We sell servo drives online to small machine builders. The motor they keep asking for is missing from our range: a 750 W AC servo motor on the 80 mm face, with its position encoder built in. It runs on our 200 V amplifier, which gives 5.3 A rms rated and 16.6 A peak. I need 2.39 N m continuous at 3,000 rpm, 7.16 N m peak, 6,000 rpm top speed, 20-bit feedback over our 5 V serial link, and rotor inertia under 1 kg cm². No brake. Plan for 30,000 a year at no more than $85 each to make.

It must drop into existing machines: 80 mm square face, pilot 70 h7 by 3 mm, four M6 cap screws on a 90 mm circle put in from behind, and a 19 h6 shaft standing out 40 mm with a 6 mm keyway and M6 end thread. Motors sit side by side, so only the connectors may pass the 80 mm square. Keep it under 130 mm behind the face and under 3 kg. The shaft carries 392 N sideways, 35 mm from the face, and 147 N either way along it, for 20,000 hours at 3,000 rpm. Our cables stay, with keyed plugs: a flat four-pole power plug for a 24 by 5.4 mm opening, with M2 screws 21 mm apart, and a five-pin encoder plug with M2 screws 13 mm apart. Neither may go in turned round.

Air is 0 to 40 °C, stores go down to -20 °C, and we rate motors on a 250 by 250 by 6 mm plate. IP65, except where the shaft comes out. They ship singly by parcel, so the contacts must arrive straight, and our repair desk must be able to change bearings on returns. We have turning, milling, grinding, gear cutting, winding and assembly in house, and the usual suppliers for castings of every kind, forgings, extrusions, pressings, sheet metal, sintered parts, mouldings, plating and boards.

# The design

**What the shaft asks for**

The motor drives the load directly, so the shaft torque is the motor torque: 2.39 N m continuous and 7.16 N m peak. The side load sits 35 mm in front of the face. With bearing centres 6 and 86.5 mm behind the face, the front one carries 392 × (80.5 + 41) / 80.5 = 592 N and the rear one 200 N.

I take a sealed 6204 in front and a 6202 behind. The front one is clamped and takes the thrust. The rear one slides in its seat against a 60 N wave washer, so the shaft can grow. An outward pull therefore loads the front bearing with 147 + 60 = 207 N. With a catalogue rating of 12.8 kN and an equivalent load of 0.56 × 592 + 1.9 × 207 = 725 N, it lasts about 30,000 hours at 3,000 rpm.

The shaft is C45. At the front bearing it bends with 392 N × 41 mm = 16.1 N m, which is 20 MPa in a 20 mm section, where C45 bears over 200. At peak torque the key presses with 754 N on a flank of about 22 by 3 mm, or 11 MPa.

**A body that leaves the bolts reachable**

A square body would be the simplest housing, but it covers the M6 screws. A round one of 78 mm clears them, yet round a 73 mm stator it leaves a 2.5 mm wall with no room for tie bolts. I choose a cross, 79 mm wide with 51 mm arms. The hollow corners let a 10 mm screw head and its key pass, with 0.8 mm to spare at the tightest place, beside the encoder cover. The lugs beside them take four M4 tie bolts. The frame starts 17 mm behind the face, so that bolts of 80 mm reach 6 mm into the flange.

The hollow corners come within 38.5 mm of the axis, and that fixes the stator at 73 mm. The frame wall there is 2 mm.

**Getting the torque out of 73 mm**

A distributed winding has coil ends that cross each other and lengthen the motor. Twelve slots with one coil on each tooth, and ten poles, keep the bobbins to 60 mm over a 48.65 mm stack.

For the core I weigh a one-piece lamination, wound by needle through the slot openings, against a toothed star inside a separate yoke. The price decides for the star: coils are wound in the open on plain bobbins, slid on from outside, and the yoke is pressed over the teeth. Thin bridges, 0.5 mm, join the teeth at the bore and let some flux leak. At 6,000 rpm the stator flux turns at 5 × 100 = 500 Hz, so its sheets are 0.35 mm M270-35A. The rotor core sees steady flux and uses 0.5 mm sheets.

Ten N48SH magnets, 3.5 mm thick, are glued to the core and wrapped in aramid. At 6,000 rpm each 12 g magnet pulls outward with 79 N. That is 79 / (2 × sin 18°) = 128 N of hoop tension in a wrap of 0.2 by 49 mm, or 13 MPa. The running gap is 0.4 mm. Magnets, core and the remaining turning parts add 0.34 + 0.22 + 0.28 = 0.84 kg cm².

Each coil has 32 turns, four in series per phase. I estimate 2.6 N m at 5.3 A, or 0.49 N m per ampere. That gives 0.49 × 628 / √3 = 178 V between lines at top speed. Forty turns would give 222 V, more than the supply.

The peak sets the length of the stack. At 16.6 A a stack of 46.9 mm would give about 7.2 N m with the magnets at 80 °C. Inside a frame at 100 °C they are at least 20 °C hotter and lose about 0.11% of their flux per degree, so the peak would fall to about 7.2 × 0.978 = 7.04 N m, 0.12 short. With 48.65 mm it is 7.04 × 48.65 / 46.9 = 7.30 N m. I stop there because the voltage grows with the stack: at 50 mm, cold magnets would bring it close to 200 V.

The 0.8 mm wire carries 5.3 / 0.503 = 10.5 A/mm², so the winding is potted in filled epoxy that leads its heat to the frame. The price is that a failed winding cannot be repaired.

**A frame that still grips when hot**

The frame is shrunk over stator and flange, 0.1 mm tight. At 100 °C aluminium outgrows steel by 11.6e-6 × 80 × 73 = 0.068 mm, and the loosest fit of 0.075 mm still holds. Spread evenly, the fit costs 0.1 / 73 × 69,000 = 95 MPa, but the thin corners stretch more than the lugs. I estimate 220 MPa at their skin. A380 casting yields at about 160 MPa, so the frame is extruded 6061-T6, and the tie-bolt channels come with the section. I don't leave the torque to friction: an ear on the yoke sits in a groove of the bore, and a 3 mm spring pin clocks flange to frame. At peak the pin sees 7.16 / 0.0395 = 181 N.

An extrusion can't form a pocket for the power socket, so the socket has its own ring behind the frame. Flange, ring and rear bracket are A380 die castings with cored pockets. One chucking cuts the flange's pilot and bearing seat, another the ring's spigot and register, a third the bracket's register and bearing seat. A pressed steel plate, 1.2 mm thick, clamps the front bearing. Its rim stands 0.3 mm off its seat before the three screws are tightened, so the clamping force goes into the bearing.

**Twenty bits behind a hot motor**

A complete bought encoder would take too much of $85. A magnet and Hall chip would be cheaper still, but I don't trust it for 20 bits this close to the rotor. I use a 30 mm reflective glass disc on an aluminium hub, read by a chip under a round board. Two set screws hold the hub. A PPS support sets the board 11 mm off the bracket and shields the optics from dust.

**Connections and sealing**

The power socket is moulded in PBT over four brass blades. The earth blade stands 1.7 mm above the others and makes first. The phases are soldered to a ring-shaped board that joins the coils, and earth goes by its own lead to a screw in the frame. Five thin leads run from the encoder socket to its board. Ribs in one socket and a filled corner in the other should stop a turned plug. All contacts end below their rims, and a soft cap covers the encoder socket.

An O-ring squeezed from 1.5 to 1.15 mm seals the bracket, and foam pressed from 1.5 to 1 mm seals the cover. Sealant closes the ring and the power socket.

**Assembly and repair**

Flange and wound stator stand on a mandrel. At 170 °C the frame's bore opens by 0.26 mm and drops over both. The board, earth lead and terminal ring follow, then soldering, a surge test and potting, then the bracket with its tie bolts. The balanced rotor goes in from the front, as it is 37.6 mm across and the bearing shoulder is open to 41. The plate, hub, disc, support, board and cover finish the motor. To change bearings, the repair desk takes off cover, board, support, hub and plate, and draws the rotor out forwards.

**Check against the brief**

- Continuous and peak torque at the given currents: to be tested. The peak is the tightest figure in the motor: 7.30 N m with the magnets at 100 °C is 2% more than you ask, and at about 117 °C that margin is gone.
- 6,000 rpm: the wrap allows it, at 13 MPa of over 1,000. The voltage isn't shown: 178 × 1.088 = 194 V with the magnets at 0 °C instead of 80 leaves out the winding's own drop, which must be worked out; to be tested.
- Inertia: met, 0.84 of 1 kg cm².
- Shaft loads and 20,000 hours: met for fatigue, about 30,000 hours. Grease life isn't shown: near 100 °C it may fall short, so a hot-running grease must be chosen, its life worked out and tested.
- Face, bolts and shaft: met (80 mm, 90 mm circle, 19 h6 by 40 mm). Pilot: to be gauged on the first motors, as I estimate that the shrunk frame spreads it by 0.01 mm and turn it smaller by that much. Width: 80 mm as drawn, but the flange's general tolerance adds up to 0.3 mm. It and the tolerance of the encoder cover, which is as wide, must become minus only. Length: met, 117 of 130 mm. Mass: met, 2.4 of 3 kg.
- Plugs: met for opening and screws, 24 by 5.4, 21 and 13 mm. That contacts and keys match, and neither goes in turned round, must be checked on your plugs' drawings.
- 20-bit feedback: to be tested for accuracy. Your serial link's protocol must still be matched to the board.
- Rated heat: to be tested. I expect the frame at up to 100 °C on the plate in 40 °C air, and the winding hotter. The temperatures of winding, magnets and encoder chips must be worked out. A touch then burns, and a motor this small can't stay cool at rated load. A label with the hot-surface symbol therefore sits on top of the frame, where it shows even between two neighbours, and the manual asks for a guard where hands can reach the motor; you have yet to agree to that.
- IP65, storage at -20 °C and the parcel drop, with a glass disc and a raised encoder socket: to be tested.
- Bearing change: met, but the encoder must then be set and aligned again.
- $85: not costed; quotes at 30,000 a year are needed before release. Open-wound coils, the encoder built from parts, castings and the extrusion serve it.

Some weak spots stay open. An inward push above 60 N overcomes the wave washer, and the rotor shifts by the front bearing's play, which must be compared with the encoder chip's gap limits. Only the press fit, good for 1.5 kN at its loosest, keeps the shaft from sliding back in that bearing, so couplings should be drawn on with the end thread. The shaft has no shoulder for a hub, which must be clamped. At -20 °C the fit tightens by 0.034 mm, so even a middle fit puts 220 × 1.34 = 295 MPa on the skin of the frame's corners. It yields at about 276, and the grip then left at 100 °C must be worked out.

design.py (build123d, millimetres) builds the pieces and their assembly, and ends with product, the parts list, where each made piece names the folder of its shop programs. Its other words: bodies: what moves as one, the first standing still; joins: how the copies of a body hold; joints: a tree, each at 0 in the pose drawn; after: joints that move first; flexible: thin and springy; order: each copy with the way it comes from, and how far; show: about six seconds of the product at work; stands: false if it is held, hung or bolted down; mounted: what a wall, door or bench holds; along: threaded on before the wire is fixed; in_place: wound, tied or threaded where it sits; yearly: how many are made in a year; spec: the ratings, loads, sizes and flows of such a product; drives: what moves each axis; tools: tool points with their payload; harnesses: wires and cables with their ends, holds and runs, cut to length; tolerances: datums, sizes and fits that matter, by piece. Part 1 of 2:

FILE: design.py
"""AC servo motor, 80 mm frame, 750 W, 200 V class: 12 slots, 10 poles, 20-bit optical encoder."""

import math

from build123d import *


# Pieces are built with Z along the shaft toward the encoder and Y up. A size named _Z is a station behind the flange face.

# Ratings; the shaft loads are in newtons
VOLTS, RATED_AMPS, PEAK_AMPS = 200, 5.3, 16.6
RATED_TORQUE, PEAK_TORQUE, TOP_RPM = 2.39, 7.16, 6000
RADIAL_LOAD, AXIAL_LOAD, LOAD_Z = 392, 147, -35

# Flange and pilot: the 80 mm servo face, pilot 70 h7, four M6 bolts on a circle of 90
FLANGE, FLANGE_T, FLANGE_R = 80, 8, 8
PILOT_D, PILOT_H, RECESS_D, RECESS_Z = 70, 3, 66, 3.3
BOLT_CIRCLE, BOLT_HOLE, BOLT_DRAFT = 90, 7, 2.5
AXIS_H = FLANGE / 2

# Limits to ISO 286; each of these sizes is drawn and cut in the middle of its band
OUTPUT_FIT, KEYWAY_FIT = (-0.013, 0), (-0.03, 0)  # 19 h6, 6 N9
PILOT_FIT = (-0.034, -0.014)  # as turned: the shrunk frame spreads it by 0.01, to 70 h7 on the finished motor
FRONT_JOURNAL_FIT, REAR_JOURNAL_FIT, SEAT_FIT = (0.008, 0.017), (0.007, 0.015), (0, 0.016)  # 20 m5, 15 m5, 47 and 35 H6
REGISTER_BORE_FIT, REGISTER_FIT, STUB_FIT = (0, 0.03), (-0.019, 0), (-0.014, -0.005)  # 58 H7, 58 h6, 8 g6

# The body's section: a cross whose hollow corners let a key reach the bolts
BODY, ARM, ARM_R, HOLLOW_R = 79, 51, 2, 5.8
FRAME_Z, RING_Z, BRACKET_Z, GASKET_Z, COVER_Z, LENGTH = 17, 79.5, 88, 96.5, 97.5, 117
CAST_DRAFT, COVER_DRAFT, COVER_PROUD, SEAM = 1.5, 2, 0.5, 0.5
STOCK, CORE_STOCK, LEAD_IN, EDGE = 0.5, 0.35, 0.5, 0.3
CORE_DRAFT, POCKET_DRAFT, MOULD_DRAFT, MOULD_FILLET = 3, 4, 1, 0.6

# Screws: thread, head diameter, head height
M2, M3, M4, M6 = 2, 3, 4, 6
PITCH = {M2: 0.4, M3: 0.5, M4: 0.7, M6: 1}
CLEAR = {M3: 3.4, M4: 4.5}
PAN_D, PAN_H, CAP_SCREW_D, CAP_SCREW_KEY = 5.6, 2.4, 7, 3
SET_SCREW, SHORT_SCREW, COVER_SCREW, BOARD_SCREW, TIE_BOLT = 5, 8, 16, 20, 80
WASHER_ID, WASHER_OD, WASHER_T = 3.4, 5.6, 1  # DIN 7980: the bore is 3.1 to 3.4
PLATE_CIRCLE = 58
TIE_AT, COVER_SCREW_AT = (-21.5, 35), (21, 35)
EARTH_AT, TIE_CHANNEL = (34.4, -20.6), 4.8
THREAD_DEPTH = {M2: 2.6, M3: 8, M4: 7, M6: 10}
RUN_OUT = {M2: 0.8, M3: 1.5, M4: 2.1, M6: 3}
PLUG_SCREW_PITCH, PLUG_SCREW_Z, PLUG_SCREW_SINK = 21, 76, 2.6

# A shallow, rounded groove along the frame's bore takes the yoke's ear; in the opposite lug, a pin each clocks flange and terminal ring
GUIDE_ANGLE, GUIDE_W, GUIDE_R, GUIDE_FILLET, EAR_W, EAR_R = 60, 3.2, 38.3, 1, 3, 37.9
DOWEL_D, DOWEL_L, DOWEL_WALL, DOWEL_R, DOWEL_CORE = 3, 10, 0.6, 39.5, (2.7, 10)
DOWEL_ANGLE, DOWEL_SEAT = 239, (3.4, 6)  # diameter and depth in the frame, with room for its growth when hot

# Bearings: bore, inner ring, outside, width, edge radius, ball
FRONT_BEARING = (20, 28.6, 47, 14, 1, 8)  # 6204-2RS C3
REAR_BEARING = (15, 21.4, 35, 11, 0.6, 6)  # 6202-2RS C3
BALL_PLAY, SEAL_T, SEAL_SET_BACK = 0.04, 0.8, 0.3
FRONT_BEARING_Z = -1
REAR_BEARING_Z = 81
FRONT_SEAT_Z = FRONT_BEARING_Z + FRONT_BEARING[3]
WAVE_Z = REAR_BEARING_Z + REAR_BEARING[3]
WAVE_OD, WAVE_ID, WAVE_T, WAVE_H = 34.6, 29, 0.4, 1.7  # 3 high when free, 60 N as fitted

# Inside the flange
SHOULDER_D, FRONT_BOSS_D, FRONT_BOSS_Z, WEB_Z = 41, 54, 15.5, 6.5  # the rotor passes the shoulder
ROOM_D, RIB_T, SCREW_RIB_T = 68.6, 3, 6
TIE_CORE, FREE_CORE, CELL_CORE = (3, 10.5), (4.5, 10.5), (3.3, 10)  # diameter and depth
TIE_CELL_AT, FREE_CELL_AT = (-15.4, 35.9), (14, 36.2)

# Front plate
PLATE_T, PLATE_D, PLATE_OPENING, PLATE_LAND_D = 1.2, 64.6, 30.2, 42.4
PLATE_CUP_D, PLATE_FOOT_D, PLATE_BEAD, PLATE_BEND_R = 48.7, 49.2, 1.3, 1.5
PLATE_NIP = 0.3  # the rim stands off the recess's floor, so that its screws clamp the bearing's outer ring
RIM_Z = RECESS_Z - PLATE_NIP - PLATE_T

# Stator
SHEET, SHEETS, STACK_Z = 0.35, 139, 22  # thin, as the stator's flux turns at up to 500 Hz
ROTOR_SHEET, ROTOR_SHEETS = 0.5, 98
STATOR_STACK, STACK = SHEET * SHEETS, ROTOR_SHEET * ROTOR_SHEETS
STACK_MID = STACK_Z + STACK / 2
SLOTS, STATOR_D, STATOR_BORE, SHRINK_FIT, STAR_FIT = 12, 73, 38.4, 0.1, 0.02
TOOTH_W, SHOE_R, YOKE_R, TOOTH_R = 5.8, 20.2, 32.1, 33
BRIDGE_T, BRIDGE_W, PUNCH_R = 0.5, 4, 0.3
BOBBIN_WALL, BOBBIN_PLAY, BOBBIN_L, BOBBIN_END = 0.8, 0.1, 60, 0.5
INNER_CHEEK_W, OUTER_CHEEK_W = 10.4, 16.4
LEAD_SLOT, LEAD_WINDOW, JOG_START, JOG_ANGLE = 0.85, (5.4, 1.8), 25.2, 20
POST_Y, POST_W, POST_H, POST_HOLE = 6.2, 1.2, 2.7, 1.7
WIRE, ENAMELLED, WIRE_PITCH, WIRE_R, LEAD_Y = 0.8, 0.86, 0.88, 1.2, 0  # winding wire to IEC 60317, grade 2
LAYERS, CLIMB = (41, 41, 29, 15), 0.2  # quarter turns in each layer, and the room to climb to the next
FIRST_TURN = (30.75, 4.3, 26.1)  # radius, half width and half length of the wire's first turn
POTTING_Z = 79.3  # 0.8 of resin over the tips of the soldered leads
# Each phase from its contact to the star point: tooth, and the way the current goes round it
WINDING = {"U": [(3, -1), (2, 1), (9, 1), (8, -1)], "V": [(6, 1), (7, -1), (0, -1), (1, 1)], "W": [(4, -1), (5, 1), (10, 1), (11, -1)]}

# Rotor
POLES, CORE_D, MAGNET_T, MAGNET_GAP, NUB_H, WRAP_T = 10, 30.2, 3.5, 1.2, 0.6, 0.2
BALANCE_D, BALANCE_T, MAGNET_END_PLAY = 37, 2, 0.5
BALANCE_Z = (STACK_Z - BALANCE_T, STACK_Z + STACK + MAGNET_END_PLAY)

# Shaft: 19 h6, keyway for a parallel key 6 x 6 to JIS B 1301, end thread M6
SHAFT_D, SHAFT_L, STEP_Z, END_SINK = 19, 40, -2.5, 7.4
KEY_W, KEY_DEPTH, KEY_L = 6, 3.5, 25
COLLAR_D, CORE_SEAT_D, NECK_D, SEAL_GAP_D, STUB_D = 26, 22, 19, 12, 8
STUB_Z, SHAFT_END_Z, CENTRE_D, FLAT_H, FLAT_L = 97, 105, 3.6, 3.5, 5
CORE_FIT, GLUE_GAP, MOULDED_FIT = 0.06, 0.02, 0.2

# Terminal ring
RING_BORE, RING_SPIGOT_L, RING_WEB, RING_CELL_L, REGISTER_D = 70.4, 3, 3.3, 6.5, 58
RING_FIT = 0.1  # the stator has spread the frame's mouth by 0.06 when the ring is pressed in
LUG_POCKET_D, LUG_L, LUG_T, LUG_ANGLE = 7.2, 11, 0.8, 95

# Power socket
SOCKET_W, SOCKET_L, SOCKET_Z, LAND_W, LAND_L, LAND_H = 24, 5.4, 83.4, 27.4, 7.4, 39.25
KEY_RIBS, KEY_RIB_W, KEY_RIB_H, END_RIB = (-8.5, -0.5, 10.5), 1, 0.9, (0.4, 1.6)
SOCKET_FLOOR, SOCKET_WALL, SOCKET_PLAY, TONGUE, TONGUE_H = 31.3, 2.1, 0.1, (1.2, 2.6), 36
APRON_W, APRON_T, APRON_Z, APRON_H = 12, 3.2, 81.2, 22.3
CONTACT_T, BLADE_W, TAIL_W, TAIL_H, PHASE_TIP = 0.8, 2.4, 1.2, 24, 36.5
EARTH_TIP, EARTH_X = 38.2, 9.5  # the earth blade is the longest, and makes first
CONTACT_PITCH, ANCHOR, EYE_D, EYE_H = 4.2, 0.8, 1.4, 25
EYE_Z = APRON_Z + (ANCHOR + BLADE_W) / 2
CONTACT_X = {name: EARTH_X - k * CONTACT_PITCH for k, name in enumerate(("PE", "U", "V", "W"))}

# Boards
BOARD_T, LEAD_PROUD, TAIL_PROUD = 1.6, 0.4, 0.2
LINK_BOARD_D, LINK_BOARD_BORE = 68, 41
LINK_BOARD_Z = STACK_MID + BOBBIN_L / 2
COIL_HOLE, TAIL_HOLE = 1.2, 1.8
ENCODER_BOARD_D, ENCODER_BOARD_Z, SUPPORT_CIRCLE, PLUG_AT = 54, 107.5, 46, (23.1, 0)

# Rear bracket
NOTCH_R, NOTCH_Z = 5.5, 91
REGISTER_H, REAR_BOSS_D, SHAFT_HOLE = 3, 40, 12.6
FRONT_POCKET, REAR_POCKET, BRACKET_WEB = (42.5, 53.5), (57, 66), 3.5
ORING_D, ORING_CORD, GROOVE_W, GROOVE_DEPTH = 62, 1.5, 2.2, 1.15

# Encoder
HUB_Z, HUB_D, SET_SCREW_ANGLES = 98.6, 18, (90, 180)
DISC_Z, DISC_D, DISC_BORE, DISC_T, DISC_PLAY, TRACK_D = 104, 30, 12, 1, 0.3, 26
SET_SCREW_Z = (HUB_Z + DISC_Z) / 2
SUPPORT_BORE, SUPPORT_WALL, SUPPORT_BOSS, SUPPORT_SEAT_H = 38, 2, 6.8, 1.2
SUPPORT_KEY, SUPPORT_NOTCH = (1.8, 2), (2.4, 3.2)  # depth and width
PEG_D, PEG_HOLE, PEG_ANGLES = 1.4, 1.6, (120, 240)

# Encoder cover, socket and cap
RECESS_AT, RECESS_R, COVER_SCREW_Z = (16.5, 31), 4, 107
COVER_WALL, COVER_RIM, CELL, CELL_INNER_R, STOP_D = 2.4, 3, 7.5, 5, 5.6
SCREW_BLOCK_AT, BLOCK_AT, BLOCK_R = (14.5, 28.8), (-13.5, 27), 6
GASKET_T, GASKET_BORE, GASKET_HOLE = 1.5, 66, 5.8  # closed-cell nitrile foam, squeezed to 1 between bracket and cover
PORT_X, PORT_Z = -14.2, 107.2
WINDOW, WINDOW_FLOOR = (16, 12), 25
PORT_BASE, PORT_TOWER, PORT_SPIGOT_L, PORT_WALL, PORT_FLOOR = (19, 15, 4.4), (9.8, 7.8, 7.8), 1.8, 1.1, 2
INSERT_D, INSERT_L, INSERT_HOLE_L, INSERT_PITCH = 3, 3, 3.5, 13  # for the plug's two M2 screws
PIN_D, PIN_COLLAR, PIN_CUP, PIN_TAIL, PIN_TIP, PIN_PITCH = 1, (1.5, 0.5), (0.5, 1.4), 6.5, 2.5, 2.2
PINS = {"PG5V": (-1, -0.5), "GND": (0, -0.5), "PS+": (-1, 0.5), "PS-": (0, 0.5), "FG": (1, 0.5)}
PORT_KEY = (2, 1.8)  # fills the corner at the empty place up to the rim, and stops a plug that is turned round
CAP_ROWS = [(0, 21.4, 17.4, 3), (2, 21.8, 17.8, 3.2), (4, 21.4, 17.4, 3.2), (5.6, 19.8, 15.8, 3), (7.2, 19.3, 15.2, 3), (8.6, 18.6, 14.4, 3), (9.5, 16, 11.8, 2.2)]
CAP_WALL, CAP_GRIP = 1.2, 0.5
CAP_DOME = (8, 0.6)

# Leads: radius, angle and station of the points along which they are laid
EARTH_WAY = [(29.5, 45, 82.6), (30.5, 15, 82)]
ENCODER_WAY, LEAD_HOLD = [(12, 80, 112.8), (18, 35, 112.8), (32, 15, 111.5)], (-3, 27, 113.4)
LEAD_COLOURS, LEAD_AMPS = ("red", "black", "blue", "white", "grey"), (0.2, 0.2, 0.05, 0.05, 0)

LABEL_L, LABEL_W, LABEL_T, LABEL_R, LABEL_Z = 34, 20, 0.1, 1, 48.3
WARNING_W = 25  # side of the hot-surface triangle


def rise(length, degrees):
    return length * math.tan(math.radians(degrees))


def fitted(size, limits):
    return size + sum(limits) / 2


def turned(point, degrees):
    v = Vector(*point).rotate(Axis.Z, degrees)
    return v.X, v.Y


def ring_of(point, count):
    return [turned(point, 360 * k / count) for k in range(count)]


PLATE_SCREWS = ring_of((0, PLATE_CIRCLE / 2), 3)
TIE_SCREWS, COVER_SCREWS = ring_of(TIE_AT, 4), ring_of(COVER_SCREW_AT, 4)
FREE_LUGS, DOWEL_AT = ring_of(EARTH_AT, 4)[:3], turned((DOWEL_R, 0), DOWEL_ANGLE)
FREE_CELLS, TIE_CELLS = ring_of(FREE_CELL_AT, 4), ring_of(TIE_CELL_AT, 4)
BOARD_SCREWS = ring_of((-SUPPORT_CIRCLE / 2, 0), 3)
PEGS = [turned(((SUPPORT_BORE + SUPPORT_WALL) / 2, 0), a) for a in PEG_ANGLES]
FRAME_L, RING_L, BRACKET_L, COVER_L = RING_Z - FRAME_Z, BRACKET_Z - RING_Z, GASKET_Z - BRACKET_Z, LENGTH - COVER_Z
PORT_H = BODY / 2 + COVER_PROUD
PIN_PLACES = [Pos(u * PIN_PITCH, v * PIN_PITCH, PORT_BASE[2]) for u, v in PINS.values()]


def level(z):
    return Plane.XY.offset(z)


def upward(x, y, z):
    """A plane on top of the motor, with its normal up."""
    return Plane((x, y, z), x_dir=(1, 0, 0), z_dir=(0, 1, 0))


def cross(proud, arm_r=None):
    """The body's section, grown all round by proud."""
    with BuildSketch() as section:
        Rectangle(BODY + 2 * proud, ARM + 2 * proud)
        Rectangle(ARM + 2 * proud, BODY + 2 * proud)
        fillet(section.vertices().sort_by_distance((0, 0, 0))[:4], HOLLOW_R - proud)
        fillet(section.vertices().sort_by_distance((0, 0, 0))[-8:], arm_r or ARM_R + proud)
    return section.sketch


def drafted(sketch, amount, angle):
    """A level sketch drawn along Z, with its walls leaning in by the draft."""
    solids = []
    for face in sketch.faces():
        way = Plane(face.center(), z_dir=(0, 0, amount))
        with BuildPart() as prism:
            extrude(face, abs(amount), dir=way.z_dir)
            draft(prism.faces().sort_by(Axis.Z)[1:-1], way, angle)
        solids += prism.solids()
    return solids


def floors(builder, z):
    return builder.faces().filter_by(Plane.XY).filter_by_position(Axis.Z, z - 0.01, z + 0.01)


def half_section(*points):
    """A profile of (radius, z) points, to revolve about Z."""
    with BuildSketch(Plane.XZ) as section:
        with BuildLine():
            Polyline(*points, close=True)
        make_face()
    return section.sketch


def tapped(d, depth):
    """A blind thread from z = 0 down, with its tap drill deeper by the tap's run-out."""
    core, deep = (d - PITCH[d]) / 2, depth + RUN_OUT[d]
    with BuildPart() as hole:
        revolve(half_section((0, 0), (d / 2, 0), (d / 2, -depth), (core, -depth), (core, -deep), (0, -deep - rise(core, 20))), Axis.Z)
    return hole.part


def dowel_hole(d=DOWEL_D, deep=DOWEL_L / 2):
    """Drilled from z = 0 down, for one half of a spring pin."""
    r = d / 2
    with BuildPart() as hole:
        revolve(half_section((0, 0), (r, 0), (r, -deep), (0, -deep - rise(r, 20))), Axis.Z)
    return hole.part


def guide(width, radius):
    """A tongue from inside the stator's rim out to that radius: the frame's groove, or the yoke's ear."""
    with BuildSketch() as tongue:
        with PolarLocations(radius, 1, GUIDE_ANGLE):
            RectangleRounded(radius - STATOR_D / 2 + 1, width, GUIDE_FILLET, align=(Align.MAX, Align.CENTER))
    return tongue.sketch


def ribbed_pockets(z, inner_d, outer_d, screw_angle, screw_rib=SCREW_RIB_T):
    """Six pockets in a ring; every other rib between them carries a screw."""
    with BuildSketch(level(z)) as pockets:
        Circle(outer_d / 2)
        Circle(inner_d / 2, mode=Mode.SUBTRACT)
        for angle, width in ((screw_angle, screw_rib), (screw_angle + 60, RIB_T)):
            with PolarLocations((inner_d + outer_d) / 4, 3, angle):
                Rectangle(outer_d - inner_d, width, mode=Mode.SUBTRACT)
        fillet(pockets.vertices(), 2)
    return pockets.sketch


def flange_casting():
    """With stock on the faces that are turned."""
    with BuildPart() as casting:
        # Plate and neck
        with BuildSketch(level(-STOCK)):
            RectangleRounded(FLANGE, FLANGE, FLANGE_R)
        extrude(amount=FLANGE_T + STOCK, taper=CAST_DRAFT)
        add(drafted(level(FLANGE_T) * cross(0), FRAME_Z + STOCK - FLANGE_T, CORE_DRAFT))
        # Pilot
        with BuildSketch(level(-STOCK)):
            Circle(PILOT_D / 2 + STOCK)
        extrude(amount=-PILOT_H, taper=CORE_DRAFT)
        # Spigot for the frame, on whose end the stator stops
        with BuildSketch(level(FRAME_Z + STOCK)):
            Circle(STATOR_D / 2 + STOCK)
        extrude(amount=STACK_Z - FRAME_Z, taper=CAST_DRAFT)
        # Recess, bearing seat and shoulder, cored from the front
        front = -PILOT_H - STOCK
        for d, z in ((RECESS_D, RECESS_Z - STOCK), (FRONT_BEARING[2], FRONT_SEAT_Z - STOCK), (SHOULDER_D, FRONT_BOSS_Z)):
            with BuildSketch(level(front)):
                Circle(d / 2 - CORE_STOCK)
            extrude(amount=z - front, taper=CORE_DRAFT, mode=Mode.SUBTRACT)
            front = z
        for z in (RECESS_Z - STOCK, FRONT_SEAT_Z - STOCK):
            fillet(floors(casting, z)[0].outer_wire().edges(), STOCK)
        # Room for the coil ends and pockets round the bearing boss, cored from the rear
        with BuildSketch(level(FRONT_BOSS_Z)):
            Circle(ROOM_D / 2)
        extrude(amount=STACK_Z + STOCK - FRONT_BOSS_Z, taper=-CORE_DRAFT, mode=Mode.SUBTRACT)
        add(drafted(ribbed_pockets(FRONT_BOSS_Z, FRONT_BOSS_D, ROOM_D - 2, 90), WEB_Z - FRONT_BOSS_Z, POCKET_DRAFT), mode=Mode.SUBTRACT)
        fillet(floors(casting, WEB_Z).edges(), 1)
        # Cored lugs: four are drilled out for the tie bolts and one for the pin
        for points, (d, depth) in ((TIE_SCREWS, TIE_CORE), ([DOWEL_AT], DOWEL_CORE), (FREE_LUGS, FREE_CORE), (FREE_CELLS + TIE_CELLS, CELL_CORE)):
            with BuildSketch(level(FRAME_Z + STOCK)):
                with Locations(*points):
                    Circle(d / 2)
            extrude(amount=-depth, taper=CORE_DRAFT, mode=Mode.SUBTRACT)
        # Cored bolt holes
        with BuildSketch(level(-STOCK)):
            with PolarLocations(BOLT_CIRCLE / 2, 4, 45):
                Circle(BOLT_HOLE / 2 + rise(FLANGE_T + STOCK, BOLT_DRAFT))
        extrude(amount=FLANGE_T + STOCK, taper=BOLT_DRAFT, mode=Mode.SUBTRACT)
    return casting.part


def flange_front_line():
    """(radius, z) of the flange face, pilot, recess and bearing seat, all turned in one chucking."""
    pilot, recess, seat, shoulder = fitted(PILOT_D, PILOT_FIT) / 2, RECESS_D / 2, fitted(FRONT_BEARING[2], SEAT_FIT) / 2, SHOULDER_D / 2
    return [(pilot, 0), (pilot, LEAD_IN - PILOT_H), (pilot - LEAD_IN, -PILOT_H), (recess + EDGE, -PILOT_H), (recess, EDGE - PILOT_H), (recess, RECESS_Z),
            (seat + LEAD_IN, RECESS_Z), (seat, RECESS_Z + LEAD_IN), (seat, FRONT_SEAT_Z), (shoulder, FRONT_SEAT_Z), (shoulder, FRONT_BOSS_Z)]


def flange_rear_line():
    spigot = (STATOR_D + SHRINK_FIT) / 2
    return [(spigot - LEAD_IN, STACK_Z), (spigot, STACK_Z - LEAD_IN), (spigot, FRAME_Z)]


def make_front_flange():
    plate_hole, tie_hole, pin_hole = tapped(M3, THREAD_DEPTH[M3] - PLATE_T), tapped(M4, THREAD_DEPTH[M4]), dowel_hole()
    with BuildPart() as flange:
        add(flange_casting())
        revolve(half_section((0, -2 * PILOT_H), (FLANGE, -2 * PILOT_H), (FLANGE, 0), *flange_front_line(), (0, FRONT_BOSS_Z)), Axis.Z, mode=Mode.SUBTRACT)
        chamfer(floors(flange, 0)[0].outer_wire().edges(), EDGE)
        # Spigot and joint face
        revolve(half_section((0, STACK_Z), *flange_rear_line(), (FLANGE, FRAME_Z), (FLANGE, STACK_MID), (0, STACK_MID)), Axis.Z, mode=Mode.SUBTRACT)
        # Threads for the plate screws and the tie bolts
        with Locations(*[(x, y, RECESS_Z) for x, y in PLATE_SCREWS]):
            add(plate_hole, rotation=(180, 0, 0), mode=Mode.SUBTRACT)
        with Locations(*[(x, y, FRAME_Z) for x, y in TIE_SCREWS]):
            add(tie_hole, mode=Mode.SUBTRACT)
        # Hole for the pin that clocks the frame
        with Locations((*DOWEL_AT, FRAME_Z)):
            add(pin_hole, mode=Mode.SUBTRACT)
    return flange.part


def frame_section(bore):
    """The extruded section, with a channel for each tie bolt and the groove that keys the stator."""
    outline, groove = cross(0), guide(GUIDE_W, GUIDE_R)
    with BuildSketch() as section:
        add(outline)
        Circle(bore / 2, mode=Mode.SUBTRACT)
        add(groove, mode=Mode.SUBTRACT)
        with Locations(*TIE_SCREWS):
            Circle(TIE_CHANNEL / 2, mode=Mode.SUBTRACT)
    return section.sketch


def make_frame():
    earth_hole, plug_hole, pin_hole = tapped(M3, THREAD_DEPTH[M3]), tapped(M2, THREAD_DEPTH[M2]), dowel_hole(*DOWEL_SEAT)
    with BuildPart() as frame:
        extrude(frame_section(STATOR_D), FRAME_L)
        chamfer(frame.faces().sort_by(Axis.Z)[0].outer_wire().edges(), SEAM)
        # Lead-ins at both ends of the bore
        bore = STATOR_D / 2
        for z, way in ((0, 1), (FRAME_L, -1)):
            revolve(half_section((bore + LEAD_IN, z), (bore - LEAD_IN, z + 2 * way * LEAD_IN), (bore - LEAD_IN, z)), Axis.Z, mode=Mode.SUBTRACT)
        # Holes for the pins of flange and terminal ring
        with Locations(Pos(*DOWEL_AT) * Rot(180, 0, 0), (*DOWEL_AT, FRAME_L)):
            add(pin_hole, mode=Mode.SUBTRACT)
        # Thread for the earth lead
        with Locations((*EARTH_AT, FRAME_L)):
            add(earth_hole, mode=Mode.SUBTRACT)
        # Countersunk threads for the power plug, blind so that no water gets in by them
        with Locations(upward(0, BODY / 2, PLUG_SCREW_Z - FRAME_Z)), GridLocations(PLUG_SCREW_PITCH, 0, 2, 1):
            add(plug_hole, mode=Mode.SUBTRACT)
            Cone(0, PLUG_SCREW_SINK / 2, PLUG_SCREW_SINK / 2, align=(Align.CENTER, Align.CENTER, Align.MAX), mode=Mode.SUBTRACT)
    return frame.part


def plate_line():
    """The middle of the front plate's sheet: land on the bearing, bead, cup, rim."""
    land, rim = FRONT_BEARING_Z - PLATE_T / 2, RIM_Z + PLATE_T / 2
    with BuildLine() as line:
        FilletPolyline((PLATE_OPENING / 2, land), (PLATE_LAND_D / 2, land), (PLATE_CUP_D / 2, land - PLATE_BEAD),
                       (PLATE_FOOT_D / 2, rim), (PLATE_D / 2, rim), radius=PLATE_BEND_R)
    return line.edges()


def plate_form():
    line = plate_line()
    with BuildPart() as form:
        with BuildSketch(Plane.XZ):
            trace(line, line_width=PLATE_T)
        revolve(axis=Axis.Z)
    return form.part


def make_front_plate():
    with BuildPart() as plate:
        add(plate_form())
        with Locations(*PLATE_SCREWS):
            Hole(CLEAR[M3] / 2)
    return plate.part


def shaft_steps():
    """Diameter, start and end of each step, from the output end."""
    collar, neck = BALANCE_Z[0], BALANCE_Z[1] + BALANCE_T + 2 * LEAD_IN
    return [(fitted(SHAFT_D, OUTPUT_FIT), -SHAFT_L, STEP_Z), (fitted(FRONT_BEARING[0], FRONT_JOURNAL_FIT), STEP_Z, FRONT_SEAT_Z),
            (COLLAR_D, FRONT_SEAT_Z, collar), (CORE_SEAT_D + CORE_FIT, collar, neck), (NECK_D, neck, REAR_BEARING_Z),
            (fitted(REAR_BEARING[0], REAR_JOURNAL_FIT), REAR_BEARING_Z, WAVE_Z + LEAD_IN), (SEAL_GAP_D, WAVE_Z + LEAD_IN, STUB_Z),
            (fitted(STUB_D, STUB_FIT), STUB_Z, SHAFT_END_Z)]


def shaft_outline(steps):
    """(radius, z) along the shaft; each step has a lead-in on the side away from the collar."""
    points = []
    for d, start, end in steps:
        r = d / 2
        lead = [] if points else [(r - LEAD_IN, start)]
        points += [*lead, (r, start + LEAD_IN)] if end <= FRONT_SEAT_Z else [(r, start)]
        points += [(r, end - LEAD_IN), (r - LEAD_IN, end)] if start > FRONT_SEAT_Z else [(r, end)]
    return points


def make_shaft():
    output_hole = tapped(M6, THREAD_DEPTH[M6])
    with BuildPart() as shaft:
        revolve(half_section((0, -SHAFT_L), *shaft_outline(shaft_steps()), (0, SHAFT_END_Z)), Axis.Z)
        # Keyway, open at the tip
        with BuildSketch(upward(0, SHAFT_D / 2 - KEY_DEPTH, -SHAFT_L)):
            SlotOverall(2 * KEY_L, fitted(KEY_W, KEYWAY_FIT), rotation=90)
        extrude(amount=KEY_W, mode=Mode.SUBTRACT)
        # Countersunk end thread
        with Locations((0, 0, -SHAFT_L)):
            add(output_hole, rotation=(180, 0, 0), mode=Mode.SUBTRACT)
            Cone(END_SINK / 2, 0, rise(END_SINK / 2, 60), align=(Align.CENTER, Align.CENTER, Align.MIN), mode=Mode.SUBTRACT)
        # Flat for the encoder hub's first set screw, and the centre for grinding
        with BuildSketch(upward(0, FLAT_H, SET_SCREW_Z)):
            Rectangle(STUB_D, FLAT_L)
        extrude(amount=STUB_D, mode=Mode.SUBTRACT)
        with Locations((0, 0, SHAFT_END_Z)):
            Cone(0, CENTRE_D / 2, rise(CENTRE_D / 2, 60), align=(Align.CENTER, Align.CENTER, Align.MAX), mode=Mode.SUBTRACT)
    return shaft.part


def make_rotor_lamination():
    """Nubs on the rim space the magnets"""
    with BuildPart() as sheet:
        with BuildSketch() as outline:
            Circle(CORE_D / 2)
            with PolarLocations(CORE_D / 2, POLES, 180 / POLES):
                RectangleRounded(2 * NUB_H, MAGNET_GAP - 0.2, PUNCH_R)
            Circle(CORE_SEAT_D / 2, mode=Mode.SUBTRACT)
        extrude(amount=ROTOR_SHEET)
    return sheet.part


def make_magnet():
    """Oriented parallel to its middle line; magnetised on the finished rotor, north and south outward in turn"""
    with BuildPart() as magnet:
        with BuildSketch():
            Circle(CORE_D / 2 + MAGNET_T)
            Circle(CORE_D / 2 + GLUE_GAP, mode=Mode.SUBTRACT)
            with Locations((MAGNET_GAP / 2 / math.sin(math.pi / POLES), 0)):
                Polygon((0, 0), turned((CORE_D, 0), -180 / POLES), turned((CORE_D, 0), 180 / POLES), align=None, mode=Mode.INTERSECT)
        extrude(amount=STACK)
    return magnet.part


def tube(outer_d, inner_d, length):
    with BuildPart() as ring:
        with BuildSketch():
            Circle(outer_d / 2)
            Circle(inner_d / 2, mode=Mode.SUBTRACT)
        extrude(amount=length)
    return ring.part


def make_rotor_wrap():
    return tube(CORE_D + 2 * (MAGNET_T + WRAP_T), CORE_D + 2 * MAGNET_T, STACK)


def make_balance_ring():
    """Drilled on the balancing machine as each rotor needs"""
    return tube(BALANCE_D, CORE_SEAT_D, BALANCE_T)


def make_star_lamination():
    """Twelve teeth, joined at the bore by thin bridges"""
    with BuildPart() as sheet:
        with BuildSketch():
            RegularPolygon(SHOE_R, SLOTS, major_radius=False, rotation=180 / SLOTS)
            with PolarLocations(TOOTH_R / 2, SLOTS):
                RectangleRounded(TOOTH_R, TOOTH_W, PUNCH_R)
            with PolarLocations(STATOR_BORE / 2 + BRIDGE_T + BRIDGE_W / 2, SLOTS, 180 / SLOTS):
                Circle(BRIDGE_W / 2, mode=Mode.SUBTRACT)
            Circle(STATOR_BORE / 2, mode=Mode.SUBTRACT)
        extrude(amount=SHEET)
    return sheet.part


def make_yoke_lamination():
    """The teeth are pressed into its twelve notches, tight on tips and flanks; its ear takes the torque to the frame"""
    ear, notch = guide(EAR_W, EAR_R), TOOTH_R - STAR_FIT / 2
    with BuildPart() as sheet:
        with BuildSketch():
            Circle((STATOR_D + SHRINK_FIT) / 2)
            add(ear)
            RegularPolygon(YOKE_R, SLOTS, major_radius=False, rotation=180 / SLOTS, mode=Mode.SUBTRACT)
            with PolarLocations(notch / 2, SLOTS):
                RectangleRounded(notch, TOOTH_W - STAR_FIT, PUNCH_R - STAR_FIT / 2, mode=Mode.SUBTRACT)
        extrude(amount=SHEET)
    return sheet.part


def make_bobbin():
    """Lies along X as on its tooth, z = 0 in the middle of the stack"""
    inner, outer = SHOE_R + BOBBIN_PLAY, YOKE_R - BOBBIN_PLAY
    middle, half = Plane.YZ.offset((inner + outer) / 2), (outer - inner) / 2
    with BuildPart() as bobbin:
        # Tube
        with BuildSketch(middle):
            RectangleRounded(2 * FIRST_TURN[1] - ENAMELLED, 2 * FIRST_TURN[2] - ENAMELLED, WIRE_R - ENAMELLED / 2)
        extrude(amount=half, both=True)
        # Cheeks
        for x, width in ((inner, INNER_CHEEK_W), (outer - BOBBIN_WALL, OUTER_CHEEK_W)):
            with BuildSketch(Plane.YZ.offset(x)):
                RectangleRounded(width, BOBBIN_L, BOBBIN_END)
            extrude(amount=BOBBIN_WALL)
        # Hole for the tooth, drafted from its middle; it takes a stack that is one sheet too long
        with BuildSketch(middle):
            Rectangle(TOOTH_W + 2 * BOBBIN_PLAY, STATOR_STACK + 2 * SHEET)
        extrude(amount=half, both=True, taper=-MOULD_DRAFT / 2, mode=Mode.SUBTRACT)
        # Two slots grip the leads at the pitch of the board's holes; the start lead goes on to the tube through a window
        with BuildSketch(Plane.YZ.offset(outer)):
            with Locations((LEAD_Y - LEAD_SLOT / 2, FIRST_TURN[2] - ENAMELLED / 2)):
                Rectangle(*LEAD_WINDOW, align=Align.MIN)
            with Locations((LEAD_Y, FIRST_TURN[2]), (COIL_FINISHES[0][1], JOG_START - ENAMELLED / 2)):
                Rectangle(LEAD_SLOT, BOBBIN_L, align=(Align.CENTER, Align.MIN))
        extrude(amount=-BOBBIN_WALL, mode=Mode.SUBTRACT)
        # A pointed post, which enters the board ahead of the leads and sets it
        with BuildSketch(Plane.YZ.offset(outer)) as post:
            with Locations((POST_Y, BOBBIN_L / 2)):
                Rectangle(POST_W, POST_H, align=(Align.CENTER, Align.MIN))
            chamfer(post.vertices().group_by(Axis.Y)[-1], EDGE)
        extrude(amount=-BOBBIN_WALL)
    return bobbin.part


def coil_straights():
    """Start and end of each straight of the wire: start lead, 32 turns in four layers, finish lead."""
    x0, y0, z0 = FIRST_TURN
    tip = BOBBIN_L / 2 + BOARD_T + LEAD_PROUD
    lanes, layers = [x0 + WIRE_PITCH, x0 + WIRE_PITCH / 2], []
    for layer, count in enumerate(LAYERS):
        first, way = (count, -1) if layer % 2 else (0, 1)
        # The short top layer is reached by a crossing, which has no lane of its own
        crossing = [None] * (layer == len(LAYERS) - 1)
        lanes += crossing + [x0 - (first + way * k) * WIRE_PITCH / 4 for k in (*range(1, count), count + CLIMB)]
        layers += [layer] * (count + len(crossing))
    corners = [(LEAD_Y, tip, 0), (LEAD_Y, z0, WIRE_R)]
    for k, (before, layer) in enumerate(zip([0, *layers], layers)):
        side, end = (before, layer) if k % 2 else (layer, before)
        u, v = ((1, 1), (1, -1), (-1, -1), (-1, 1))[k % 4]
        corners.append((u * (y0 + side * WIRE_PITCH), v * (z0 + end * WIRE_PITCH), WIRE_R + before * WIRE_PITCH))
    corners.append((corners[-1][0], tip, 0))
    straights = []
    for k, ((*a, radius_a), (*b, radius_b)) in enumerate(zip(corners, corners[1:])):
        start, end = Vector(lanes[k] or lanes[k - 1], *a), Vector(lanes[k] or lanes[k + 1], *b)
        way = (end - start).normalized()
        straights.append((start + way * radius_a, end - way * radius_b))
    # The finish lead is jogged out into its slot in the cheek
    start, end = straights.pop()
    up, slant, cut = Vector(0, 0, 1), Vector(0, 0, 1).rotate(Axis.Y, JOG_ANGLE), rise(WIRE_R, JOG_ANGLE / 2)
    knee = Vector(start.X, start.Y, JOG_START + cut)
    elbow = knee + slant * ((lanes[0] - start.X) / slant.X)
    return [*straights, (start, knee - up * cut), (knee + slant * cut, elbow - slant * cut), (elbow + up * cut, Vector(lanes[0], end.Y, tip))]


def make_coil():
    """Four in series make a phase of 128 turns and 0.55 ohm: with the magnets at 80 C, 2.6 N m at 5.3 A and 7.5 at 16.6 A"""
    straights = coil_straights()
    with BuildPart() as coil:
        with BuildLine() as path:
            Line(*straights[0])
            for (a, b), (c, d) in zip(straights, straights[1:]):
                # Two tangent arcs lead round the corner and into the next lane
                into, out = (b - a).normalized(), (d - c).normalized()
                along, bend = (c - b).dot(into + out), (into - out).length ** 2
                reach = (math.sqrt(along ** 2 + bend * (c - b).length ** 2) - along) / bend
                middle = (b + c + (into - out) * reach) / 2
                TangentArc(b, middle, tangent=into)
                TangentArc(c, middle, tangent=-out)
                Line(c, d)
        with BuildSketch(Plane(straights[0][0])):
            Circle(ENAMELLED / 2)
        sweep(path=path.wire())
    return coil.part


COIL_STARTS = ring_of(tuple(coil_straights()[0][0])[:2], SLOTS)
COIL_FINISHES = ring_of(tuple(coil_straights()[-1][1])[:2], SLOTS)
POSTS = ring_of((YOKE_R - BOBBIN_PLAY - BOBBIN_WALL / 2, POST_Y), SLOTS)
TAILS = [(CONTACT_X[phase], TAIL_H) for phase in WINDING]


def wound_tooth():
    x0, y0, z0 = FIRST_TURN
    cheek = BOBBIN_WALL + 2 * BOBBIN_PLAY
    with BuildPart() as room:
        for x, width in ((SHOE_R, INNER_CHEEK_W), (YOKE_R - cheek, OUTER_CHEEK_W)):
            with BuildSketch(Plane.YZ.offset(x)):
                Rectangle(width, BOBBIN_L + EDGE)
            extrude(amount=cheek)
        for layer, count in list(enumerate(LAYERS))[1:]:
            grown = (layer + 0.5) * WIRE_PITCH
            with BuildSketch(Plane.YZ.offset(YOKE_R)):
                RectangleRounded(2 * (y0 + grown), 2 * (z0 + (len(LAYERS) - 0.5) * WIRE_PITCH), WIRE_R)
            extrude(amount=-cheek - (count / 4 + 1) * WIRE_PITCH)
        # Soldered leads and the post
        for points, d, height in (([COIL_STARTS[0], COIL_FINISHES[0]], COIL_HOLE, BOARD_T + LEAD_PROUD), (POSTS[:1], POST_HOLE, POST_H + EDGE)):
            with BuildSketch(level(BOBBIN_L / 2)):
                with Locations(*points):
                    Circle(d / 2)
            extrude(amount=height)
    return room.part


def make_potting():
    """Epoxy, poured round a mandrel: it leads the coils' heat to the frame, buries the board and its joints, and fills the groove round the ears"""
    mandrel, tooth, groove, ear = STATOR_BORE / 2 + 0.2, wound_tooth(), guide(GUIDE_W, GUIDE_R), guide(GUIDE_W + 2, EAR_R)
    with BuildPart() as resin:
        revolve(half_section((mandrel, FRONT_BOSS_Z), (ROOM_D / 2, FRONT_BOSS_Z),
                             (ROOM_D / 2 + rise(STACK_Z - FRONT_BOSS_Z, CORE_DRAFT), STACK_Z), (mandrel, STACK_Z)), Axis.Z)
        add(drafted(ribbed_pockets(FRONT_BOSS_Z, FRONT_BOSS_D + 0.1, ROOM_D - 2.1, 90), WEB_Z + 1 - FRONT_BOSS_Z, POCKET_DRAFT))
        with BuildSketch(level(STACK_Z)):
            RegularPolygon(YOKE_R, SLOTS, major_radius=False, rotation=180 / SLOTS)
            RegularPolygon(SHOE_R, SLOTS, major_radius=False, rotation=180 / SLOTS, mode=Mode.SUBTRACT)
        extrude(amount=STATOR_STACK)
        # Behind the stack: round the coil ends, past both edges of the board and over it
        ring = RING_BORE / 2 - rise(RING_SPIGOT_L + STOCK, CORE_DRAFT)
        revolve(half_section((mandrel, STACK_Z + STATOR_STACK), (STATOR_D / 2, STACK_Z + STATOR_STACK), (STATOR_D / 2, RING_Z - RING_SPIGOT_L),
                             (ring, RING_Z - RING_SPIGOT_L), (ring, POTTING_Z), (mandrel, POTTING_Z)), Axis.Z)
        with BuildSketch(level(LINK_BOARD_Z)):
            Circle(LINK_BOARD_D / 2)
            Circle(LINK_BOARD_BORE / 2, mode=Mode.SUBTRACT)
        extrude(amount=BOARD_T, mode=Mode.SUBTRACT)
        with BuildSketch(level(POTTING_Z)):
            with Locations(*TAILS):
                Rectangle(CONTACT_T, TAIL_W)
        extrude(amount=LINK_BOARD_Z - TAIL_PROUD - POTTING_Z, mode=Mode.SUBTRACT)
        # In the frame's groove, between the two spigots
        with BuildSketch(level(STACK_Z)):
            add(groove)
            add(ear, mode=Mode.SUBTRACT)
        extrude(amount=STATOR_STACK)
        extrude(level(STACK_Z + STATOR_STACK) * groove, RING_Z - RING_SPIGOT_L - STACK_Z - STATOR_STACK)
        with Locations((0, 0, STACK_MID)), PolarLocations(0, SLOTS):
            add(tooth, mode=Mode.SUBTRACT)
    return resin.part


def make_connection_board():
    with BuildPart() as board:
        with BuildSketch():
            Circle(LINK_BOARD_D / 2)
            Circle(LINK_BOARD_BORE / 2, mode=Mode.SUBTRACT)
            with Locations(*COIL_STARTS, *COIL_FINISHES):
                Circle(COIL_HOLE / 2, mode=Mode.SUBTRACT)
            with Locations(*TAILS):
                Circle(TAIL_HOLE / 2, mode=Mode.SUBTRACT)
            with Locations(*POSTS):
                Circle(POST_HOLE / 2, mode=Mode.SUBTRACT)
        extrude(amount=BOARD_T)
    return board.part


def socket_section(bottom, play):
    """The power socket seen along the shaft, from that height up, with a tongue at each end; grown all round by play."""
    with BuildSketch() as section:
        with Locations((0, bottom)):
            Rectangle(LAND_W + 2 * play, FLANGE / 2 + 2 - bottom, align=(Align.CENTER, Align.MIN))
        with Locations((0, TONGUE_H)):
            Rectangle(LAND_W + 2 * (TONGUE[0] + play), TONGUE[1] + 2 * play)
    return section.sketch


def terminal_ring_casting():
    """With stock on both faces, on the spigot and in the register."""
    front, back, web = -RING_SPIGOT_L - STOCK, RING_L + STOCK, RING_L - RING_WEB
    window = socket_section(APRON_H, SOCKET_PLAY + rise(-front, CORE_DRAFT))
    with BuildPart() as casting:
        add(drafted(level(-STOCK) * cross(0), back + STOCK, CAST_DRAFT))
        # Spigot for the frame
        with BuildSketch(level(-STOCK)):
            Circle(STATOR_D / 2 + STOCK)
        extrude(amount=-RING_SPIGOT_L, taper=CORE_DRAFT)
        # Room behind the connection board, with a pocket for the earth screw and its lug
        with BuildSketch(level(front), mode=Mode.PRIVATE) as room:
            Circle(RING_BORE / 2)
            SlotCenterPoint(Vector(EARTH_AT) * 0.8, EARTH_AT, LUG_POCKET_D)
            SlotCenterPoint(Vector(EARTH_AT) + turned((LUG_L / 2, 0), LUG_ANGLE), EARTH_AT, LUG_POCKET_D)
            fillet(room.vertices().sort_by_distance((0, 0, 0))[:2], STOCK)
        add(drafted(room.sketch, web - front, CORE_DRAFT), mode=Mode.SUBTRACT)
        fillet(floors(casting, web).edges(), 0.8)
        # Window for the power socket, open to the front, with a groove for each tongue
        add(drafted(level(front) * window, LAND_L + SOCKET_PLAY - front, CORE_DRAFT), mode=Mode.SUBTRACT)
        # Cored register and holes for the tie bolts
        with BuildSketch(level(web)):
            Circle(REGISTER_D / 2 - CORE_STOCK)
        extrude(amount=back - web, taper=CORE_DRAFT, mode=Mode.SUBTRACT)
        with BuildSketch(level(back)):
            with Locations(*TIE_SCREWS):
                Circle(CLEAR[M4] / 2)
        extrude(amount=-back - STOCK, taper=-BOLT_DRAFT, mode=Mode.SUBTRACT)
        # Cells that even out the lugs, except at the socket and the earth screw
        with BuildSketch(level(back)):
            for points, (d, _) in ((FREE_LUGS[1:], FREE_CORE), (FREE_CELLS[1:3] + TIE_CELLS[1:], CELL_CORE)):
                with Locations(*points):
                    Circle(d / 2)
        extrude(amount=-RING_CELL_L, taper=CORE_DRAFT, mode=Mode.SUBTRACT)
    return casting.part


def ring_lines():
    """(radius, z) of the spigot and of the register, which are turned in one chucking."""
    spigot, register = (STATOR_D + RING_FIT) / 2, fitted(REGISTER_D, REGISTER_BORE_FIT) / 2
    return ([(spigot - EDGE, -RING_SPIGOT_L), (spigot, EDGE - RING_SPIGOT_L), (spigot, 0)],
            [(register + EDGE, RING_L), (register, RING_L - EDGE), (register, -RING_SPIGOT_L)])


def make_terminal_ring():
    """Centres and carries the rear bracket, metal on metal; its bare faces also earth it."""
    (spigot, register), pin_hole = ring_lines(), dowel_hole()
    with BuildPart() as ring:
        add(terminal_ring_casting())
        revolve(half_section(*spigot, (FLANGE, 0), (FLANGE, RING_L), *register), Axis.Z, mode=Mode.INTERSECT)
        # Hole for the pin that clocks it on the frame
        with Locations(DOWEL_AT):
            add(pin_hole, rotation=(180, 0, 0), mode=Mode.SUBTRACT)
    return ring.part


def blade(tip):
    """From the rear edge over the point to the anchor in the socket's floor. X runs toward the encoder, Y up from that floor."""
    half, top = BLADE_W / 2, tip - SOCKET_FLOOR
    return [(half, top - half), (half / 2, top), (-half / 2, top), (-half, top - half), (-half, -ANCHOR), (-half - ANCHOR, -ANCHOR)]


def make_phase_contact():
    """Shoulder, anchor and leg lie in the socket's plastic, which takes the plug's push and pull; the tail goes to the board"""
    half, end = BLADE_W / 2, LINK_BOARD_Z - TAIL_PROUD - SOCKET_Z
    upper, lower = (TAIL_H - SOCKET_FLOOR + side * TAIL_W / 2 for side in (1, -1))
    with BuildPart() as strip:
        with BuildSketch() as outline:
            Polygon(*blade(PHASE_TIP), (-half - ANCHOR, -ANCHOR - TAIL_W), (-half, -ANCHOR - TAIL_W), (-half, upper), (end, upper), (end, lower),
                    (TAIL_W - half, lower), (TAIL_W - half, -ANCHOR), (half, -ANCHOR), align=None)
            fillet(outline.vertices().filter_by_position(Axis.Y, -SOCKET_FLOOR, 0), PUNCH_R)
        extrude(amount=CONTACT_T)
    return strip.part


def earth_blank():
    front, rear, end = APRON_Z - SOCKET_Z, BLADE_W / 2, EYE_H - SOCKET_FLOOR - APRON_T / 2
    with BuildPart() as strip:
        with BuildSketch() as outline:
            Polygon(*blade(EARTH_TIP)[:-1], (front - ANCHOR, -ANCHOR), (front - ANCHOR, -ANCHOR - TAIL_W), (front, -ANCHOR - TAIL_W),
                    (front, end), (rear, end), align=None)
            fillet(outline.vertices().filter_by_position(Axis.Y, -SOCKET_FLOOR, 0), PUNCH_R)
        extrude(amount=CONTACT_T)
    return strip.part


def make_earth_contact():
    """The earth lead is hooked through its eye and soldered, so that no printed track lies in the earth's way"""
    with BuildPart() as strip:
        add(earth_blank())
        with Locations((EYE_Z - SOCKET_Z, EYE_H - SOCKET_FLOOR)):
            Hole(EYE_D / 2)
    return strip.part


def contact_place(name):
    """Where a contact lies in the power socket."""
    return Pos(CONTACT_X[name] + CONTACT_T / 2, 0, 0) * Rot(0, -90, 0)


def power_socket_mouth():
    """Three ribs on the rear wall stop a plug that is turned round at the rim; one at each end guides it."""
    depth = LAND_H - SOCKET_FLOOR
    with BuildPart() as mouth:
        with BuildSketch(upward(0, depth, 0)):
            RectangleRounded(SOCKET_W, SOCKET_L, 0.6)
            with Locations(*[(x, -SOCKET_L / 2) for x in KEY_RIBS]):
                Rectangle(KEY_RIB_W, 2 * KEY_RIB_H, mode=Mode.SUBTRACT)
            with GridLocations(SOCKET_W, 0, 2, 1):
                Rectangle(2 * END_RIB[0], END_RIB[1], mode=Mode.SUBTRACT)
        extrude(amount=-depth, taper=MOULD_DRAFT)
    return mouth.part


def power_socket_body():
    """The origin is the middle of the mouth's floor."""
    front, apron, bottom = RING_Z - SOCKET_Z, APRON_Z - SOCKET_Z, APRON_H - SOCKET_FLOOR
    section = Pos(0, -SOCKET_FLOOR, front) * socket_section(SOCKET_FLOOR - SOCKET_WALL, 0)
    with BuildPart() as body:
        add(drafted(section, LAND_L, CORE_DRAFT))
        # Level land for the plug's seal
        split(bisect_by=upward(0, LAND_H - SOCKET_FLOOR, 0), keep=Keep.BOTTOM)
        # Apron round the legs of the phases, and a collar round the earth contact's anchor
        with BuildSketch(level(front), mode=Mode.PRIVATE) as outline:
            with Locations((CONTACT_X["V"], 0)):
                RectangleRounded(APRON_W, -bottom, 1, align=(Align.CENTER, Align.MAX))
            with Locations((EARTH_X, 0)):
                RectangleRounded(2 * APRON_T, APRON_T, 0.6, align=(Align.CENTER, Align.MAX))
        add(drafted(outline.sketch, apron + APRON_T - front, MOULD_DRAFT))
        # Room for the soldering iron between apron and board
        extrude(apron_relief(), LAND_W, both=True, mode=Mode.SUBTRACT)
        add(power_socket_mouth(), mode=Mode.SUBTRACT)
    return body.part


def apron_relief():
    front, apron, top = RING_Z - SOCKET_Z, APRON_Z - SOCKET_Z, -APRON_T - STOCK
    with BuildSketch(Plane.YZ) as relief:
        Polygon((top, front), (top - 1, apron), (-SOCKET_FLOOR, apron), (-SOCKET_FLOOR, front), align=None)
    return relief.sketch


def make_power_socket():
    """Moulded over its four contacts."""
    phase, earth = make_phase_contact(), make_earth_contact()
    with BuildPart() as socket:
        add(power_socket_body())
        for name in CONTACT_X:
            with Locations(contact_place(name)):
                add(earth if name == "PE" else phase, mode=Mode.SUBTRACT)
    return socket.part

def bracket_casting():
    boss, floor, back = REAR_BEARING_Z - BRACKET_Z - STOCK, WAVE_Z + WAVE_H - BRACKET_Z - STOCK, BRACKET_L + STOCK
    with BuildPart() as casting:
        add(drafted(level(-STOCK) * cross(0), back + STOCK, CAST_DRAFT))
        # Register, bearing boss and the seat of the board support
        for d, z, height in ((REGISTER_D, -STOCK, -REGISTER_H), (REAR_BOSS_D, -STOCK, boss + STOCK), (SUPPORT_BORE, back, SUPPORT_SEAT_H)):
            with BuildSketch(level(z)):
                Circle(d / 2 + CORE_STOCK + rise(abs(height), CORE_DRAFT))
            extrude(amount=height, taper=CORE_DRAFT)
        # Notch for the key of the board support
        with BuildSketch(level(back + SUPPORT_SEAT_H)):
            with Locations((SUPPORT_BORE / 2 - SUPPORT_NOTCH[0], 0)):
                RectangleRounded(SUPPORT_NOTCH[0] + 1.3, SUPPORT_NOTCH[1], STOCK, align=(Align.MIN, Align.CENTER))
        extrude(amount=-SUPPORT_SEAT_H - 2 * STOCK, taper=POCKET_DRAFT, mode=Mode.SUBTRACT)
        # Cored bearing seat and shaft hole
        for d, start, end in ((REAR_BEARING[2], boss, floor), (SHAFT_HOLE, floor, back + SUPPORT_SEAT_H)):
            with BuildSketch(level(start)):
                Circle(d / 2 - CORE_STOCK)
            extrude(amount=end - start, taper=CORE_DRAFT, mode=Mode.SUBTRACT)
        fillet(floors(casting, floor)[0].outer_wire().edges(), STOCK)
        # Ribbed pockets in both faces
        front = -REGISTER_H - STOCK
        add(drafted(ribbed_pockets(front, *FRONT_POCKET, 180), BRACKET_L - BRACKET_WEB - front, POCKET_DRAFT), mode=Mode.SUBTRACT)
        add(drafted(ribbed_pockets(back, *REAR_POCKET, 30, RIB_T), BRACKET_WEB - back, POCKET_DRAFT), mode=Mode.SUBTRACT)
        for z in (BRACKET_WEB, BRACKET_L - BRACKET_WEB):
            fillet(floors(casting, z).edges(), 1)
        # Notches for the heads of the tie bolts, and their holes
        with BuildSketch(level(back)):
            with PolarLocations(0, 4), Locations((TIE_AT[0] + NOTCH_R, TIE_AT[1] - NOTCH_R)):
                RectangleRounded(4 * NOTCH_R, 4 * NOTCH_R, NOTCH_R, align=(Align.MAX, Align.MIN))
        extrude(amount=NOTCH_Z - BRACKET_Z - back, taper=CORE_DRAFT, mode=Mode.SUBTRACT)
        with BuildSketch(level(-STOCK)):
            with Locations(*TIE_SCREWS):
                Circle(CLEAR[M4] / 2 + rise(NOTCH_Z - BRACKET_Z + STOCK, CORE_DRAFT))
        extrude(amount=NOTCH_Z - BRACKET_Z + STOCK, taper=CORE_DRAFT, mode=Mode.SUBTRACT)
    return casting.part


def bracket_lines():
    """(radius, z) of what is turned: the register, the bearing seat with the shaft hole, and the seat of the board support."""
    boss, floor, top = REAR_BEARING_Z - BRACKET_Z, WAVE_Z + WAVE_H - BRACKET_Z, BRACKET_L + SUPPORT_SEAT_H
    register, seat, spigot = fitted(REGISTER_D, REGISTER_FIT) / 2, fitted(REAR_BEARING[2], SEAT_FIT) / 2, (SUPPORT_BORE - MOULDED_FIT) / 2
    return ([(register - EDGE, -REGISTER_H), (register, EDGE - REGISTER_H), (register, 0)],
            [(seat + LEAD_IN, boss), (seat, boss + LEAD_IN), (seat, floor), (SHAFT_HOLE / 2, floor), (SHAFT_HOLE / 2, top)],
            [(spigot - EDGE, top), (spigot, top - EDGE), (spigot, BRACKET_L)])


def make_rear_bracket():
    register, seat, spigot = bracket_lines()
    boss = [(REAR_BOSS_D / 2, -REGISTER_H), (REAR_BOSS_D / 2, REAR_BEARING_Z - BRACKET_Z)]
    with BuildPart() as bracket:
        add(bracket_casting())
        # Both faces with their registers and the bearing seat
        revolve(half_section((FLANGE, 0), *register[::-1], *boss, *seat, *spigot, (FLANGE, BRACKET_L)), Axis.Z, mode=Mode.INTERSECT)
        # O-ring groove
        with BuildSketch():
            Circle(ORING_D / 2 + GROOVE_W)
            Circle(ORING_D / 2, mode=Mode.SUBTRACT)
        extrude(amount=GROOVE_DEPTH, mode=Mode.SUBTRACT)
        # Threads for the cover and the encoder board
        with Locations(*COVER_SCREWS, *BOARD_SCREWS):
            Hole(M3 / 2)
    return bracket.part


def hub_lines():
    """(radius, z) of the hub's bore, and of its pilot, disc seat and barrel, from the disc's side."""
    disc, bore, pilot, barrel = DISC_Z - HUB_Z, STUB_D / 2, (DISC_BORE - DISC_PLAY) / 2, HUB_D / 2
    top = disc + DISC_T
    return ([(bore, top), (bore, EDGE), (bore + EDGE, 0)],
            [(pilot - EDGE, top), (pilot, top - EDGE), (pilot, disc), (barrel, disc), (barrel, 0)])


def radial(radius, degrees, z):
    """A plane at that radius, with its normal pointing away from the axis."""
    return Plane((*turned((radius, 0), degrees), z), x_dir=(0, 0, 1), z_dir=turned((1, 0), degrees))


def make_encoder_hub():
    """Slides on the shaft to set the optical gap; two set screws clamp it, and let it come off for a change of bearings"""
    bore, outside = hub_lines()
    with BuildPart() as hub:
        revolve(half_section(*outside, *bore[::-1]), Axis.Z)
        with BuildSketch(*[radial(0, angle, SET_SCREW_Z - HUB_Z) for angle in SET_SCREW_ANGLES]):
            Circle(M3 / 2)
        extrude(amount=HUB_D, mode=Mode.SUBTRACT)
    return hub.part


def make_code_disc():
    return tube(DISC_D, DISC_BORE, DISC_T)


def make_board_support():
    """A cylinder round the disc, which keeps dust and light from the optics"""
    height = ENCODER_BOARD_Z - GASKET_Z
    with BuildPart() as support:
        with BuildSketch(mode=Mode.PRIVATE) as outline:
            Circle(SUPPORT_BORE / 2 + SUPPORT_WALL)
            for point in BOARD_SCREWS:
                SlotCenterPoint(Vector(point) * 0.8, point, SUPPORT_BOSS)
            fillet(outline.vertices().sort_by_distance((0, 0, 0))[:6], 1)
        add(drafted(outline.sketch, height, MOULD_DRAFT))
        # Bore, with a key that lets it seat on the bracket one way only
        with BuildSketch(mode=Mode.PRIVATE) as bore:
            Circle(SUPPORT_BORE / 2)
            with Locations((SUPPORT_BORE / 2, 0)):
                Rectangle(2 * SUPPORT_KEY[0], SUPPORT_KEY[1], mode=Mode.SUBTRACT)
        add(drafted(bore.sketch, height, MOULD_DRAFT), mode=Mode.SUBTRACT)
        with BuildSketch():
            with Locations(*BOARD_SCREWS):
                Circle(CLEAR[M3] / 2 + rise(height, MOULD_DRAFT))
        extrude(amount=height, taper=MOULD_DRAFT, mode=Mode.SUBTRACT)
        # Pegs that key the board
        with BuildSketch(level(height)):
            with Locations(*PEGS):
                Circle(PEG_D / 2)
        extrude(amount=BOARD_T, taper=CORE_DRAFT)
    return support.part


def make_encoder_board():
    with BuildPart() as board:
        with BuildSketch():
            Circle(ENCODER_BOARD_D / 2)
            with Locations(*BOARD_SCREWS):
                Circle(M3 / 2 + 0.1, mode=Mode.SUBTRACT)
            with Locations(*PEGS):
                Circle(PEG_HOLE / 2, mode=Mode.SUBTRACT)
        extrude(amount=BOARD_T)
    return board.part


def make_cover_gasket():
    with BuildPart() as gasket:
        extrude(cross(COVER_PROUD), GASKET_T)
        Hole(GASKET_BORE / 2)
        with Locations(*COVER_SCREWS):
            Hole(GASKET_HOLE / 2)
    return gasket.part


def cover_room():
    """The cover's hollow; its wall runs inside the eight lugs, so that the gasket is pressed all round, over 2 wide."""
    section = cross(COVER_PROUD - COVER_RIM, 1)
    with BuildPart() as room:
        with BuildSketch(mode=Mode.PRIVATE) as outline:
            add(section)
            for corner, align in ((SCREW_BLOCK_AT, Align.MIN), (BLOCK_AT, Align.MAX)):
                with PolarLocations(0, 4), Locations(corner):
                    RectangleRounded(4 * BLOCK_R, 4 * BLOCK_R, BLOCK_R, align=(align, Align.MIN), mode=Mode.SUBTRACT)
            hollows = outline.edges().filter_by(GeomType.CIRCLE).group_by(SortBy.RADIUS)[-1]
            fillet(outline.vertices().sort_by_distance((0, 0, 0))[-8:] + hollows.vertices(), 1.5)
        add(drafted(outline.sketch, COVER_L - COVER_WALL, COVER_DRAFT))
        # Cells in the three lugs that carry neither a screw nor the socket; the inner corner keeps off the gasket's land
        with BuildSketch(mode=Mode.PRIVATE) as cells:
            with Locations(*ring_of((BLOCK_AT[0] - COVER_WALL - CELL / 2, BLOCK_AT[1] + COVER_WALL + CELL / 2), 4)[1:]):
                Rectangle(CELL, CELL)
            fillet(cells.vertices().sort_by_distance((0, 0, 0))[3:], 2)
            fillet(cells.vertices().sort_by_distance((0, 0, 0))[:3], CELL_INNER_R)
        add(drafted(cells.sketch, COVER_L - COVER_WALL, MOULD_DRAFT))
        fillet(room.edges().group_by(Axis.Z)[-1], MOULD_FILLET)
    return room.part


def cover_window():
    with BuildPart() as window:
        with BuildSketch(upward(PORT_X, PORT_H, PORT_Z - COVER_Z)):
            RectangleRounded(*WINDOW, 1.5)
        extrude(amount=WINDOW_FLOOR - PORT_H, taper=MOULD_DRAFT)
    return window.part
